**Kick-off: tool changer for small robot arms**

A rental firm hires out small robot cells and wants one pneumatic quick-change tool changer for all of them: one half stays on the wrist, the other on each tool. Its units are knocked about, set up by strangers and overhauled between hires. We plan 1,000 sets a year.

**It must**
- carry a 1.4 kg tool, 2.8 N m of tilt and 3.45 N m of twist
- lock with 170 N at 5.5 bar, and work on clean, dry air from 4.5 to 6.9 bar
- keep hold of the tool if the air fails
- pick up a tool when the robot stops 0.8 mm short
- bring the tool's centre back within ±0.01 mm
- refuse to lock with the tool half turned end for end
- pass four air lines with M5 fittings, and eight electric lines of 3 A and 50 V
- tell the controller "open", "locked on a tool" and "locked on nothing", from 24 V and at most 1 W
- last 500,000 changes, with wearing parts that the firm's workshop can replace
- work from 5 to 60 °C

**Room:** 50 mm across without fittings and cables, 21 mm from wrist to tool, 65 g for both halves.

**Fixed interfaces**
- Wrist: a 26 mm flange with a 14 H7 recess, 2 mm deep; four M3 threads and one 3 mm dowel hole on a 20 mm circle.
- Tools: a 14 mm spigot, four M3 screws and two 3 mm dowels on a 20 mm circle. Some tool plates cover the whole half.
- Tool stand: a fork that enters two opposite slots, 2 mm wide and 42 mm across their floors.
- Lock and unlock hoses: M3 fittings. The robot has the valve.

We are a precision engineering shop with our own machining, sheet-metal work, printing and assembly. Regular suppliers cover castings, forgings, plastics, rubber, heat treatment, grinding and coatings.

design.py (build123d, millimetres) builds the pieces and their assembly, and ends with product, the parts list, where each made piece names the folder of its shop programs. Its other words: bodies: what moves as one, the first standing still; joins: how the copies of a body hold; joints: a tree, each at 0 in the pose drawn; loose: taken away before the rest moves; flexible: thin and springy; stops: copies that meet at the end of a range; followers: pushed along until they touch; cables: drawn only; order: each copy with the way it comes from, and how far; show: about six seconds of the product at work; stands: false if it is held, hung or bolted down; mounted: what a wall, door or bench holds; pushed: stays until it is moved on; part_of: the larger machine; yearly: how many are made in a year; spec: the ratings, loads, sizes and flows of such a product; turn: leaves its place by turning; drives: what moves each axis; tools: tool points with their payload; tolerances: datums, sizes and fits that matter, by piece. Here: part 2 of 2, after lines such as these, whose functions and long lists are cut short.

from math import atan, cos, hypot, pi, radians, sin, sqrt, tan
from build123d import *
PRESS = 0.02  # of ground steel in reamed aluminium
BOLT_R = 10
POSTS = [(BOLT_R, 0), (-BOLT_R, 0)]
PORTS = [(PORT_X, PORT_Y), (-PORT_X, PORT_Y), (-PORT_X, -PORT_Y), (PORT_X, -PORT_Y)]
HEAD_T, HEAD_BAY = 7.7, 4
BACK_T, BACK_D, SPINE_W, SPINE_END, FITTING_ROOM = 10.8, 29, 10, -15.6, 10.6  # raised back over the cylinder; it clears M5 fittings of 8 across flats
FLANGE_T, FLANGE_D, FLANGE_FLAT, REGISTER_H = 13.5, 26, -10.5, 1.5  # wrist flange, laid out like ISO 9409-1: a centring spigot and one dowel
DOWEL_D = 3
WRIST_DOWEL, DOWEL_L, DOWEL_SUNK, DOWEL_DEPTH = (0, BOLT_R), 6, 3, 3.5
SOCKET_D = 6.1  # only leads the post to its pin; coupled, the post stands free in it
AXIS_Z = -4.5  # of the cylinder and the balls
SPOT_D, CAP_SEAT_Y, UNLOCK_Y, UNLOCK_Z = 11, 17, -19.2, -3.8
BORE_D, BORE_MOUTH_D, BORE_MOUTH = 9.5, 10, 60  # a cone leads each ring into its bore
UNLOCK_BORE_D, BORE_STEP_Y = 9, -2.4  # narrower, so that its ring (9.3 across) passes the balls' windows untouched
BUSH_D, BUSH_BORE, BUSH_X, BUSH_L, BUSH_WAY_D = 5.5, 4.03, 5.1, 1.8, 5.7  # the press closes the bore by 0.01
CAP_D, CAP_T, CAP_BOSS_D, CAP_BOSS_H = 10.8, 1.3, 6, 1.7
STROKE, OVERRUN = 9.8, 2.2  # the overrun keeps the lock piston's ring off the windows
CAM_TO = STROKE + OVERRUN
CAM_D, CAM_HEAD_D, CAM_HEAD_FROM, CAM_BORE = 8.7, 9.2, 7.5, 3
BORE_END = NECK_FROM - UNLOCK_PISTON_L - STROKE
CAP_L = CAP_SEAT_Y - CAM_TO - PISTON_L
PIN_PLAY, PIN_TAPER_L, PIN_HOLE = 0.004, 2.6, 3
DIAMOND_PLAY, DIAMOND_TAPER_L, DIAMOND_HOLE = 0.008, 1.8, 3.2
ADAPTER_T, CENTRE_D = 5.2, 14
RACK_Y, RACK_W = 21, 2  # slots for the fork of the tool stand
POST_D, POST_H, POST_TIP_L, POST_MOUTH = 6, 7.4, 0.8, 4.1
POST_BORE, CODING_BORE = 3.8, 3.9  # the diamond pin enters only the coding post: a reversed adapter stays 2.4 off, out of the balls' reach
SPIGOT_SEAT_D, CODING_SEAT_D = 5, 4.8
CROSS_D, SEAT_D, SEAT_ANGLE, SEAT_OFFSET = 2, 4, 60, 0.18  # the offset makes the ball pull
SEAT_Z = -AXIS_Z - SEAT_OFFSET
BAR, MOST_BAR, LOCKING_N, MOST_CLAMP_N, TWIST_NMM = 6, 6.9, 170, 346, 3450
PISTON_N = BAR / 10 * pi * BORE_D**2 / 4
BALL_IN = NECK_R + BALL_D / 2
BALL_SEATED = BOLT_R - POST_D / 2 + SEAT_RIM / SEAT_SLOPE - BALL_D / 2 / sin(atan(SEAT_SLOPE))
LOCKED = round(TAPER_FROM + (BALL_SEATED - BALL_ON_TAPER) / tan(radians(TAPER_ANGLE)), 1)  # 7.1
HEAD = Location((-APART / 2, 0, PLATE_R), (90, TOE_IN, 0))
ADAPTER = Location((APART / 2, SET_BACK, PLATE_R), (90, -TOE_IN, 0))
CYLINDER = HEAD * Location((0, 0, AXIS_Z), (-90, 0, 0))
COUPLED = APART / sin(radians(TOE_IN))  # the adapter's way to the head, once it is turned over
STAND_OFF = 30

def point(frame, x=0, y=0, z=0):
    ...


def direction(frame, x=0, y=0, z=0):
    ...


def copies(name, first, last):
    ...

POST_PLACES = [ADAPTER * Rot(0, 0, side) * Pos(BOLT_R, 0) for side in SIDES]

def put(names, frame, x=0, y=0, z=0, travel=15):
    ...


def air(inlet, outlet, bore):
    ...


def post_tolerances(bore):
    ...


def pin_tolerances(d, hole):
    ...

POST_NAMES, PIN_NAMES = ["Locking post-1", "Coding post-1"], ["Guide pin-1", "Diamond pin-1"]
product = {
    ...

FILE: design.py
    # The O-rings are stretched on over a sleeve
    "order": [
        {"put": ["Head body-1"]},
        *[put([f"Ball bush-{n}"], HEAD, x=way, travel=25) for n, way in ((1, 1), (2, -1))],
        put(["Wrist dowel-1"], HEAD, z=-1),
        {"group": "piston set", "steps": [
            {"put": ["Cam-1"]},
            *[put([name], HEAD, y=-1) for name in ("Unlock piston-1", "Magnet-1", "Unlock O-ring-1")],
            *[put([name], HEAD, y=1) for name in ("Piston-1", "Piston O-ring-1")]]},
        put(["@piston set"], HEAD, y=1, travel=35),
        put(["Key screw-1"], HEAD, z=-1),
        {"group": "cap", "steps": [{"put": ["Cylinder cap-1"]}, put(["Cap O-ring-1"], HEAD, y=-1)]},
        put(["@cap"], HEAD, y=1),
        put(["Retaining ring-1"], HEAD, y=1),
        *[put([f"Locking ball-{n}"], HEAD, x=way, travel=25) for n, way in ((1, 1), (2, -1))],
        put(PIN_NAMES, HEAD, z=1),  # the press holds the diamond pin by its flats, with its lands square to the line of the pins
        put(copies("Port seal", 1, 4), HEAD, z=1),
        put(["Position sensor-1"], HEAD, y=-1, travel=30),
        put(["Sensor screw-1"], HEAD, z=-1),
        *[{"group": f"module {n}", "steps": [
            {"put": [f"Contact block-{n}"]},
            *[put([f"Contact barrel-{k}", f"Contact plunger-{k}"], HEAD, z=1) for k in range(4 * n - 3, 4 * n + 1)]]} for n in (1, 2)],
        *[put([f"@module {n}"], HEAD, z=1) for n in (1, 2)],
        put(copies("Block screw", 1, 4), HEAD, z=1),
        put(["Sensor plug-1", *copies("Module plug", 1, 2)], HEAD, y=1),
        *[{"group": f"module {n + 2}", "steps": [
            {"put": [f"Contact block-{n + 2}"]}, put(copies("Contact pad", 4 * n - 3, 4 * n), ADAPTER, z=1)]} for n in (1, 2)],
        {"group": "adapter", "steps": [
            {"put": ["Adapter body-1"]},
            put(copies("Key pin", 1, 2), ADAPTER, z=1),
            put(POST_NAMES, ADAPTER, z=1),
            put(copies("Post screw", 1, 2), ADAPTER, z=-1),
            *[put([f"@module {n}"], ADAPTER, z=1) for n in (3, 4)],
            put(copies("Block screw", 5, 8), ADAPTER, z=1)]},
        put(["@adapter"], ADAPTER, x=1),
        put(copies("Module plug", 3, 4), ADAPTER, y=1),
    ],
    "show": [
        {"move": {"lock": STROKE}, "seconds": 0.4},
        {"move": {"lock": 0}, "seconds": 0.4},
        {"move": {"couple.turn": 180, "couple.slide": COUPLED - STAND_OFF}, "seconds": 1.6},
        {"move": {"couple.slide": COUPLED - POST_H}, "seconds": 0.6},
        {"move": {"couple.slide": COUPLED}, "seconds": 0.9},
        {"move": {"lock": LOCKED}, "seconds": 0.6},
        {"move": {"lock": 0}, "seconds": 0.5},
        {"move": {"couple.slide": COUPLED - POST_H}, "seconds": 0.9},
        {"move": {"couple.slide": COUPLED - STAND_OFF}, "seconds": 0.6},
    ],
    # Sizes hold after the coat. The posts' seats and the cam's tracks are gauged over 4 mm balls, to plus or minus 0.01 and Ra 0.2.
    "tolerances": {
        "Head body": {"general": "ISO 2768-fH", "datums": [[0, UNLOCK_Y + 2, 0], [*POSTS[0], -BACK_T]], "features": [
            *[{"at": [*at, -BACK_T], "d": hole, "size": "H6", "position": 0.015} for at, hole in zip(POSTS, (PIN_HOLE, DIAMOND_HOLE))],
            *[{"at": [*at, -1], "d": SOCKET_D, "size": "H8", "position": 0.02} for at in POSTS],
            *[{"at": [0, y, AXIS_Z], "d": bore, "size": "H8", "ra": 0.4} for y, bore in ((CAM_TO, BORE_D), (BORE_END / 2, UNLOCK_BORE_D))],
            *[{"at": [way * (BUSH_X + BUSH_L / 2), 0, AXIS_Z], "d": BUSH_D, "size": "H6", "position": 0.02} for way in (1, -1)],
            {"at": [-CENTRE_D / 2, 0, -FLANGE_T - REGISTER_H / 2], "size": "h7"},
            {"at": [*WRIST_DOWEL, 1 - FLANGE_T], "d": DOWEL_D, "size": "H7", "position": 0.02}]},
        "Adapter body": {"general": "ISO 2768-fH", "datums": [[0, RACK_Y - 2, 0], [*POSTS[0], -1]], "features": [
            {"at": [*at, -1], "d": seat, "size": "H8", "position": 0.02} for at, seat in zip(POSTS, (SPIGOT_SEAT_D, CODING_SEAT_D))]},
        "Locking post": post_tolerances(POST_BORE),
        "Coding post": post_tolerances(CODING_BORE),
        "Guide pin": pin_tolerances(POST_BORE - PIN_PLAY, PIN_HOLE),
        "Diamond pin": pin_tolerances(CODING_BORE - DIAMOND_PLAY, DIAMOND_HOLE),
        "Ball bush": {"general": "ISO 2768-fH", "datums": [[0, (BUSH_D + BUSH_BORE) / 4, 0], [0, (BUSH_D + PRESS) / 2, 1]], "features": [
            {"at": [0, (BUSH_D + PRESS) / 2, 1], "size": "js5"}, {"at": [0, 0, 1], "d": BUSH_BORE, "size": "JS6", "position": 0.006}]},
        "Cam": {"general": "ISO 2768-fH", "datums": [[0, -CAM_BORE, CAM_TO], [0, -CAM_D / 2, 0]], "features": []},
    },
    "stands": False,
    "mounted": ["Head body-1", "Adapter body-1"],  # the head on the wrist; the adapter on its tool, which stand or lock carries
    "part_of": "industrial robot arm",
    "spec": {
        "grams": 50,
        "volts": 24,
        "watts": 1,
        "celsius": [5, 60],
        "mates": [["Adapter body-1", "PCD 20"], ["Head body-1", "PCD 20"], ["Adapter body-1", "M5"], ["Head body-1", "M5"], ["Cylinder cap-1", "M3"]],
        # The ball's push is the one at the end of its travel, on the taper
        "work": [{"drive": "lock", "by": "fluid", "out": "ball 1", "travel": BALL_SEATED - BALL_IN, "newtons": LOCKING_N / 2, "rated": int(PISTON_N)}],
        "loads": [{"in": "Head body-1", "bar": MOST_BAR},
                  *[{"on": name, "newtons": newtons, "way": way, "at": at}
                    for name, place in zip(POST_NAMES, POST_PLACES)
                    for newtons, way, at in ((MOST_CLAMP_N / 2, direction(place, z=1), point(place, -POST_D / 2, 0, SEAT_Z + SEAT_D / 2)),
                                             (TWIST_NMM / 2 / BOLT_R, direction(place, y=1), point(place, 0, POST_BORE / 2, POST_H - POST_TIP_L)))]],
        "flows": [
            air(point(CYLINDER, z=CAP_SEAT_Y + CAP_T), point(CYLINDER, z=CAP_SEAT_Y - CAP_L), 2),
            air(point(HEAD, 0, UNLOCK_Y + 1, UNLOCK_Z), point(CYLINDER, z=BORE_END + 2), 2),
            *[air(point(half, *at, 2 - thickness), point(half, *at, -2), 4) for half, thickness in ((HEAD, HEAD_T), (ADAPTER, ADAPTER_T)) for at in PORTS],
        ],
    },
}
